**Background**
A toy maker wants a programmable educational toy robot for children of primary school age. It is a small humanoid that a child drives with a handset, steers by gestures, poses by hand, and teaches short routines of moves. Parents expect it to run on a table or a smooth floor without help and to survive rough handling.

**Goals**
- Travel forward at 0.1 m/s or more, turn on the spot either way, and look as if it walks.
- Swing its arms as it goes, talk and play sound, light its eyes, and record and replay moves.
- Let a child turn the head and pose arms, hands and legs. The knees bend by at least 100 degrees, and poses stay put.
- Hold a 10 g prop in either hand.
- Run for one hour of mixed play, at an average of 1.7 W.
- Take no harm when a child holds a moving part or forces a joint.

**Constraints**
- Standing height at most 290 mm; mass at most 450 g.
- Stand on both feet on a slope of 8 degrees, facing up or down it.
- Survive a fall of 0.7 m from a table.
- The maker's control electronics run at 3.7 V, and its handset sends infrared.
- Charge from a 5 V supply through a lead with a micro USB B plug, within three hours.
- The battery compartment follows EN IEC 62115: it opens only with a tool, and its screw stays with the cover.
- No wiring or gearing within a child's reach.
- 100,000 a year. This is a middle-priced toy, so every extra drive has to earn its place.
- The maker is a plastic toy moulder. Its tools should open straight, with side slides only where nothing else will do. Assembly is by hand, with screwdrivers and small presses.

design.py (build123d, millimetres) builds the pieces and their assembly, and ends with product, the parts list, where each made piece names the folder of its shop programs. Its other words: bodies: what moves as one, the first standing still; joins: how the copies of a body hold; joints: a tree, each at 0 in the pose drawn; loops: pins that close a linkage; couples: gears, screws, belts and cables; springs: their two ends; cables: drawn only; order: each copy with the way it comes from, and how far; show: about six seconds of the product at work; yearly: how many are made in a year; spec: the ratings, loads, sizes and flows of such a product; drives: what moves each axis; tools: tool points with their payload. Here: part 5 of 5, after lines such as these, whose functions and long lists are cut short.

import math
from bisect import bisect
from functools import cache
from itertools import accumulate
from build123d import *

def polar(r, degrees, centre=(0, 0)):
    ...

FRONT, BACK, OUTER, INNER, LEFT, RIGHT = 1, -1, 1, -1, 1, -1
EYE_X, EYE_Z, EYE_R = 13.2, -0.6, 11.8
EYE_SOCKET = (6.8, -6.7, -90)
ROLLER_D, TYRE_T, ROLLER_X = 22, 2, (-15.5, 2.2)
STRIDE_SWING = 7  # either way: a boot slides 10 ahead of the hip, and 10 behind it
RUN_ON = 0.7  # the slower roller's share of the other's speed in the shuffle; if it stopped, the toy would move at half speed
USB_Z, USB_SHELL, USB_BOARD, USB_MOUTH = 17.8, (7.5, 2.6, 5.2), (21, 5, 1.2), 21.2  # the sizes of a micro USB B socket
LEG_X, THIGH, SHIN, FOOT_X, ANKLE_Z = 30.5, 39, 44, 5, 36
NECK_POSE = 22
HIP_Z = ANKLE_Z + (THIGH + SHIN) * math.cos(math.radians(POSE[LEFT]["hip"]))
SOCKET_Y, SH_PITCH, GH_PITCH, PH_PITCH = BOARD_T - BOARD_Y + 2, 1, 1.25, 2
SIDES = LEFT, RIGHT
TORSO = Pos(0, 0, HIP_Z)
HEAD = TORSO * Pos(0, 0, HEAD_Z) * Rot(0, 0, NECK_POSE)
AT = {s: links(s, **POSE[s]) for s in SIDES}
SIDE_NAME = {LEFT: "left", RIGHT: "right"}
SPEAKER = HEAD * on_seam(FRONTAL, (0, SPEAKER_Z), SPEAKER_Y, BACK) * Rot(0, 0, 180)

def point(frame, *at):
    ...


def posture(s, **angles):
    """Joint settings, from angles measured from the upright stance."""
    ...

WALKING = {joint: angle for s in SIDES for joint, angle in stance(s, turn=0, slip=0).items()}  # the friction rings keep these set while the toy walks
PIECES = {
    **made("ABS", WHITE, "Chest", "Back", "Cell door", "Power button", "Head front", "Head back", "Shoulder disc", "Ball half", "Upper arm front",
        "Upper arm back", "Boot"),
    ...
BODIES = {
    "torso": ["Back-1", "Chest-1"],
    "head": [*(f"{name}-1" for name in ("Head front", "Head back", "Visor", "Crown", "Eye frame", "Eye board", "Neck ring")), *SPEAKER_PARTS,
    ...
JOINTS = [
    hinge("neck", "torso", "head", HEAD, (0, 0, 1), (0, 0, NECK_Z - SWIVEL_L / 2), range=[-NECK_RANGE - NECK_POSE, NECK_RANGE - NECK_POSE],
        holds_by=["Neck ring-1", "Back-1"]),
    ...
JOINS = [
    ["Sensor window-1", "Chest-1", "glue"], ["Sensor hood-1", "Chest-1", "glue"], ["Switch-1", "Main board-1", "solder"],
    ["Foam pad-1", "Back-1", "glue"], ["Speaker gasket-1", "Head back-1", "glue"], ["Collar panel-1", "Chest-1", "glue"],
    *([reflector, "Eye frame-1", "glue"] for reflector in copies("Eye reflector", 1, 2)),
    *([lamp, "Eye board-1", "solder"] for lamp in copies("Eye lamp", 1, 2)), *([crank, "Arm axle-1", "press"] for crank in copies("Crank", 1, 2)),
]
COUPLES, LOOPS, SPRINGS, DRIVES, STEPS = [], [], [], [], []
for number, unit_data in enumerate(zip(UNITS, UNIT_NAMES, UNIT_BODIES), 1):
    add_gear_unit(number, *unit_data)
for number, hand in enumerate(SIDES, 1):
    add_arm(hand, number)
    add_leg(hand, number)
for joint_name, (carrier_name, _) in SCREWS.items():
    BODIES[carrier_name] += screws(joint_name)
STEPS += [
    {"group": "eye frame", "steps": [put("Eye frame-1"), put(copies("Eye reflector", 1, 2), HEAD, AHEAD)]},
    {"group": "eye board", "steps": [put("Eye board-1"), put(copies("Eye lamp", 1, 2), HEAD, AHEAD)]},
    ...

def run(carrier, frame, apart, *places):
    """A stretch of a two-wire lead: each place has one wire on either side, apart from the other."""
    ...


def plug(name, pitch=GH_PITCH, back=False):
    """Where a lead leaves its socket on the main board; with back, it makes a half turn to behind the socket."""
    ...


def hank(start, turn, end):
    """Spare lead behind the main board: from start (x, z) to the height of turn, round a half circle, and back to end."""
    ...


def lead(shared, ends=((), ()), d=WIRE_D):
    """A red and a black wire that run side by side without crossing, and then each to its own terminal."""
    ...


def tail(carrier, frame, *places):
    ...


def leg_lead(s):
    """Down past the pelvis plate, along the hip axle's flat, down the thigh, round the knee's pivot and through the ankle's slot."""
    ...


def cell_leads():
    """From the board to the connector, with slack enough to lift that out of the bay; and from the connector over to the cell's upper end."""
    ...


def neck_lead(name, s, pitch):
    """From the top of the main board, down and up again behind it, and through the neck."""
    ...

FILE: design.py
# Rails. VBAT: the cell, 3.7 V, through its plug and fuse F1; 0.45 A on average (three motors at 0.11 A, voice, eyes and logic), so about an hour of play.
# +3V3: regulator U5, 30 mA. VUSB: the charging socket, 5 V, 0.25 A.
# Left and right roller motor: bridges Q4 to Q11 (4 A), by the leg leads. Arm motor: bridge Q12 to Q15, by its own lead. Each takes 0.37 A when its clutch
# slips, and 0.6 A at a start, on plugs of 1 A.
# Speaker: Q3 and R18 from VBAT, 0.25 A, and eye lamps: Q2 from VBAT, 35 mA, both through the neck. The infrared sensors sit on the main board.
# No lead fits a socket that would harm it: JST PH 2 for the cell, GH 2 for the motors, GH 3 for the speaker, SH 2 for the charger, SH 3 for the eyes.
# With all three stalled the cell gives under 2 A. The controller ramps the motors up in turn, lets one stop before it reverses it, and stops all when the cell runs low.
# There are no brakes or encoders. The power button and the handset's stop key switch all bridges off.
CABLES = [
    *leg_lead(LEFT), *leg_lead(RIGHT), *cell_leads(),
    *lead(plug("arm crank") + run("torso", TORSO, (0, 0, 1), (-19.6, -9, 52.2), (-19.6, -4, 52.2)) + run("torso", TORSO, (1, 0, 0), *((-19.6, y, z)
        for y, z in (*(polar(3, 90 - 45 * k, (10, 49.2)) for k in range(5)), (0, 45.6), (-4.6, 40.6)))), (
        tail("torso", TORSO, (-18.6, -2, 34.6), (-18, 3.2, 32.8)), tail("torso", TORSO, (-19.8, -5, 31), (-18.4, -2.6, 22.4), (-18, 3.2, 19.6)))),
    *lead(plug("charger", SH_PITCH, back=True) + hank((0, 24), 48.6, (-5.4, 46)) + run("torso", TORSO, (1, 0, 0), (-5.6, -4.6, 40), (-5.6, 2, 38), (-5.2, 10, 37),
        (-4.6, 13.6, 32), (-3.6, 13.4, 23)) + run("torso", TORSO, (2.4, 0, 0), (-3.2, USB_MOUTH - USB_SHELL[2] - USB_BOARD[2] + 0.1, USB_Z))),
    *lead(neck_lead("speaker", RIGHT, GH_PITCH) + run("head", HEAD, (-1.2, 0, 0), (-1.4, 2, -17.6), (-0.6, 6.6, -12.6)) + run("head", SPEAKER, (2.7, 0, 0), (0, -8.9, -3.8))),
    *lead(neck_lead("eyes", LEFT, SH_PITCH) + run("head", HEAD, (-GH_PITCH, 0, 0), (3.6, -1.2, -17), (EYE_SOCKET[0], -3, EYE_Z + EYE_SOCKET[1] - 2),
        (EYE_SOCKET[0], -3, EYE_Z + EYE_SOCKET[1] + 1.5))),
]


def half_stride(count):
    """Each boot rolls ahead in turn while the other runs on more slowly, which swings the stride beam, and the chest's motor swings the arms."""
    share, reach = (0, 1, 0, -1)[count % 4], (HIP_Z - ANKLE_Z) * math.sin(math.radians(STRIDE_SWING))
    ahead = count * (1 + RUN_ON) / (1 - RUN_ON)  # the body's way, in reaches
    turns = {f"{SIDE_NAME[s]} roller": round(math.degrees(2 * reach * (ahead + s * share) / ROLLER_D)) for s in SIDES}
    return {"move": {**WALKING, "stride": STRIDE_SWING * share, **turns, "arm crank": 90 * count}, "seconds": 0.5, "steady": True}


SHOW = [
    {"light": True, "seconds": 0.4},
    {"move": {**WALKING, "neck": -NECK_POSE, **posture(LEFT, hip=24, knee=17, shoulder=0)}, "seconds": 1},
    {"move": {**WALKING, **posture(RIGHT, shoulder=0, lift=50, elbow=45)}, "seconds": 0.5},
    *(half_stride(count) for count in range(1, 9)),
    {"move": {"neck": -70, **posture(LEFT, shoulder=100, twist=0, elbow=75, wrist=45, thumb=30),
        **posture(RIGHT, shoulder=140, lift=20, twist=60, elbow=5, wrist=60, thumb=30)}, "seconds": 1.4},
]

product = {
    "name": "Programmable educational toy robot",
    "yearly": 100000,
    "pieces": PIECES,
    "bodies": BODIES,
    "joins": JOINS,
    "joints": JOINTS,
    "couples": COUPLES,
    "loops": LOOPS,
    "springs": SPRINGS,
    "drives": DRIVES,
    "tools": [{"on": f"{side.title()} hand front-1", "at": point(AT[s]["hand"], s * -6, 0, -22), "payload_kg": 0.01} for s, side in SIDE_NAME.items()],  # a light prop
    "cables": CABLES,
    "order": STEPS,
    "show": SHOW,
    "spec": {"grams": 400, "volts": 3.7, "watts": 1.7, "run_hours": 1},
}
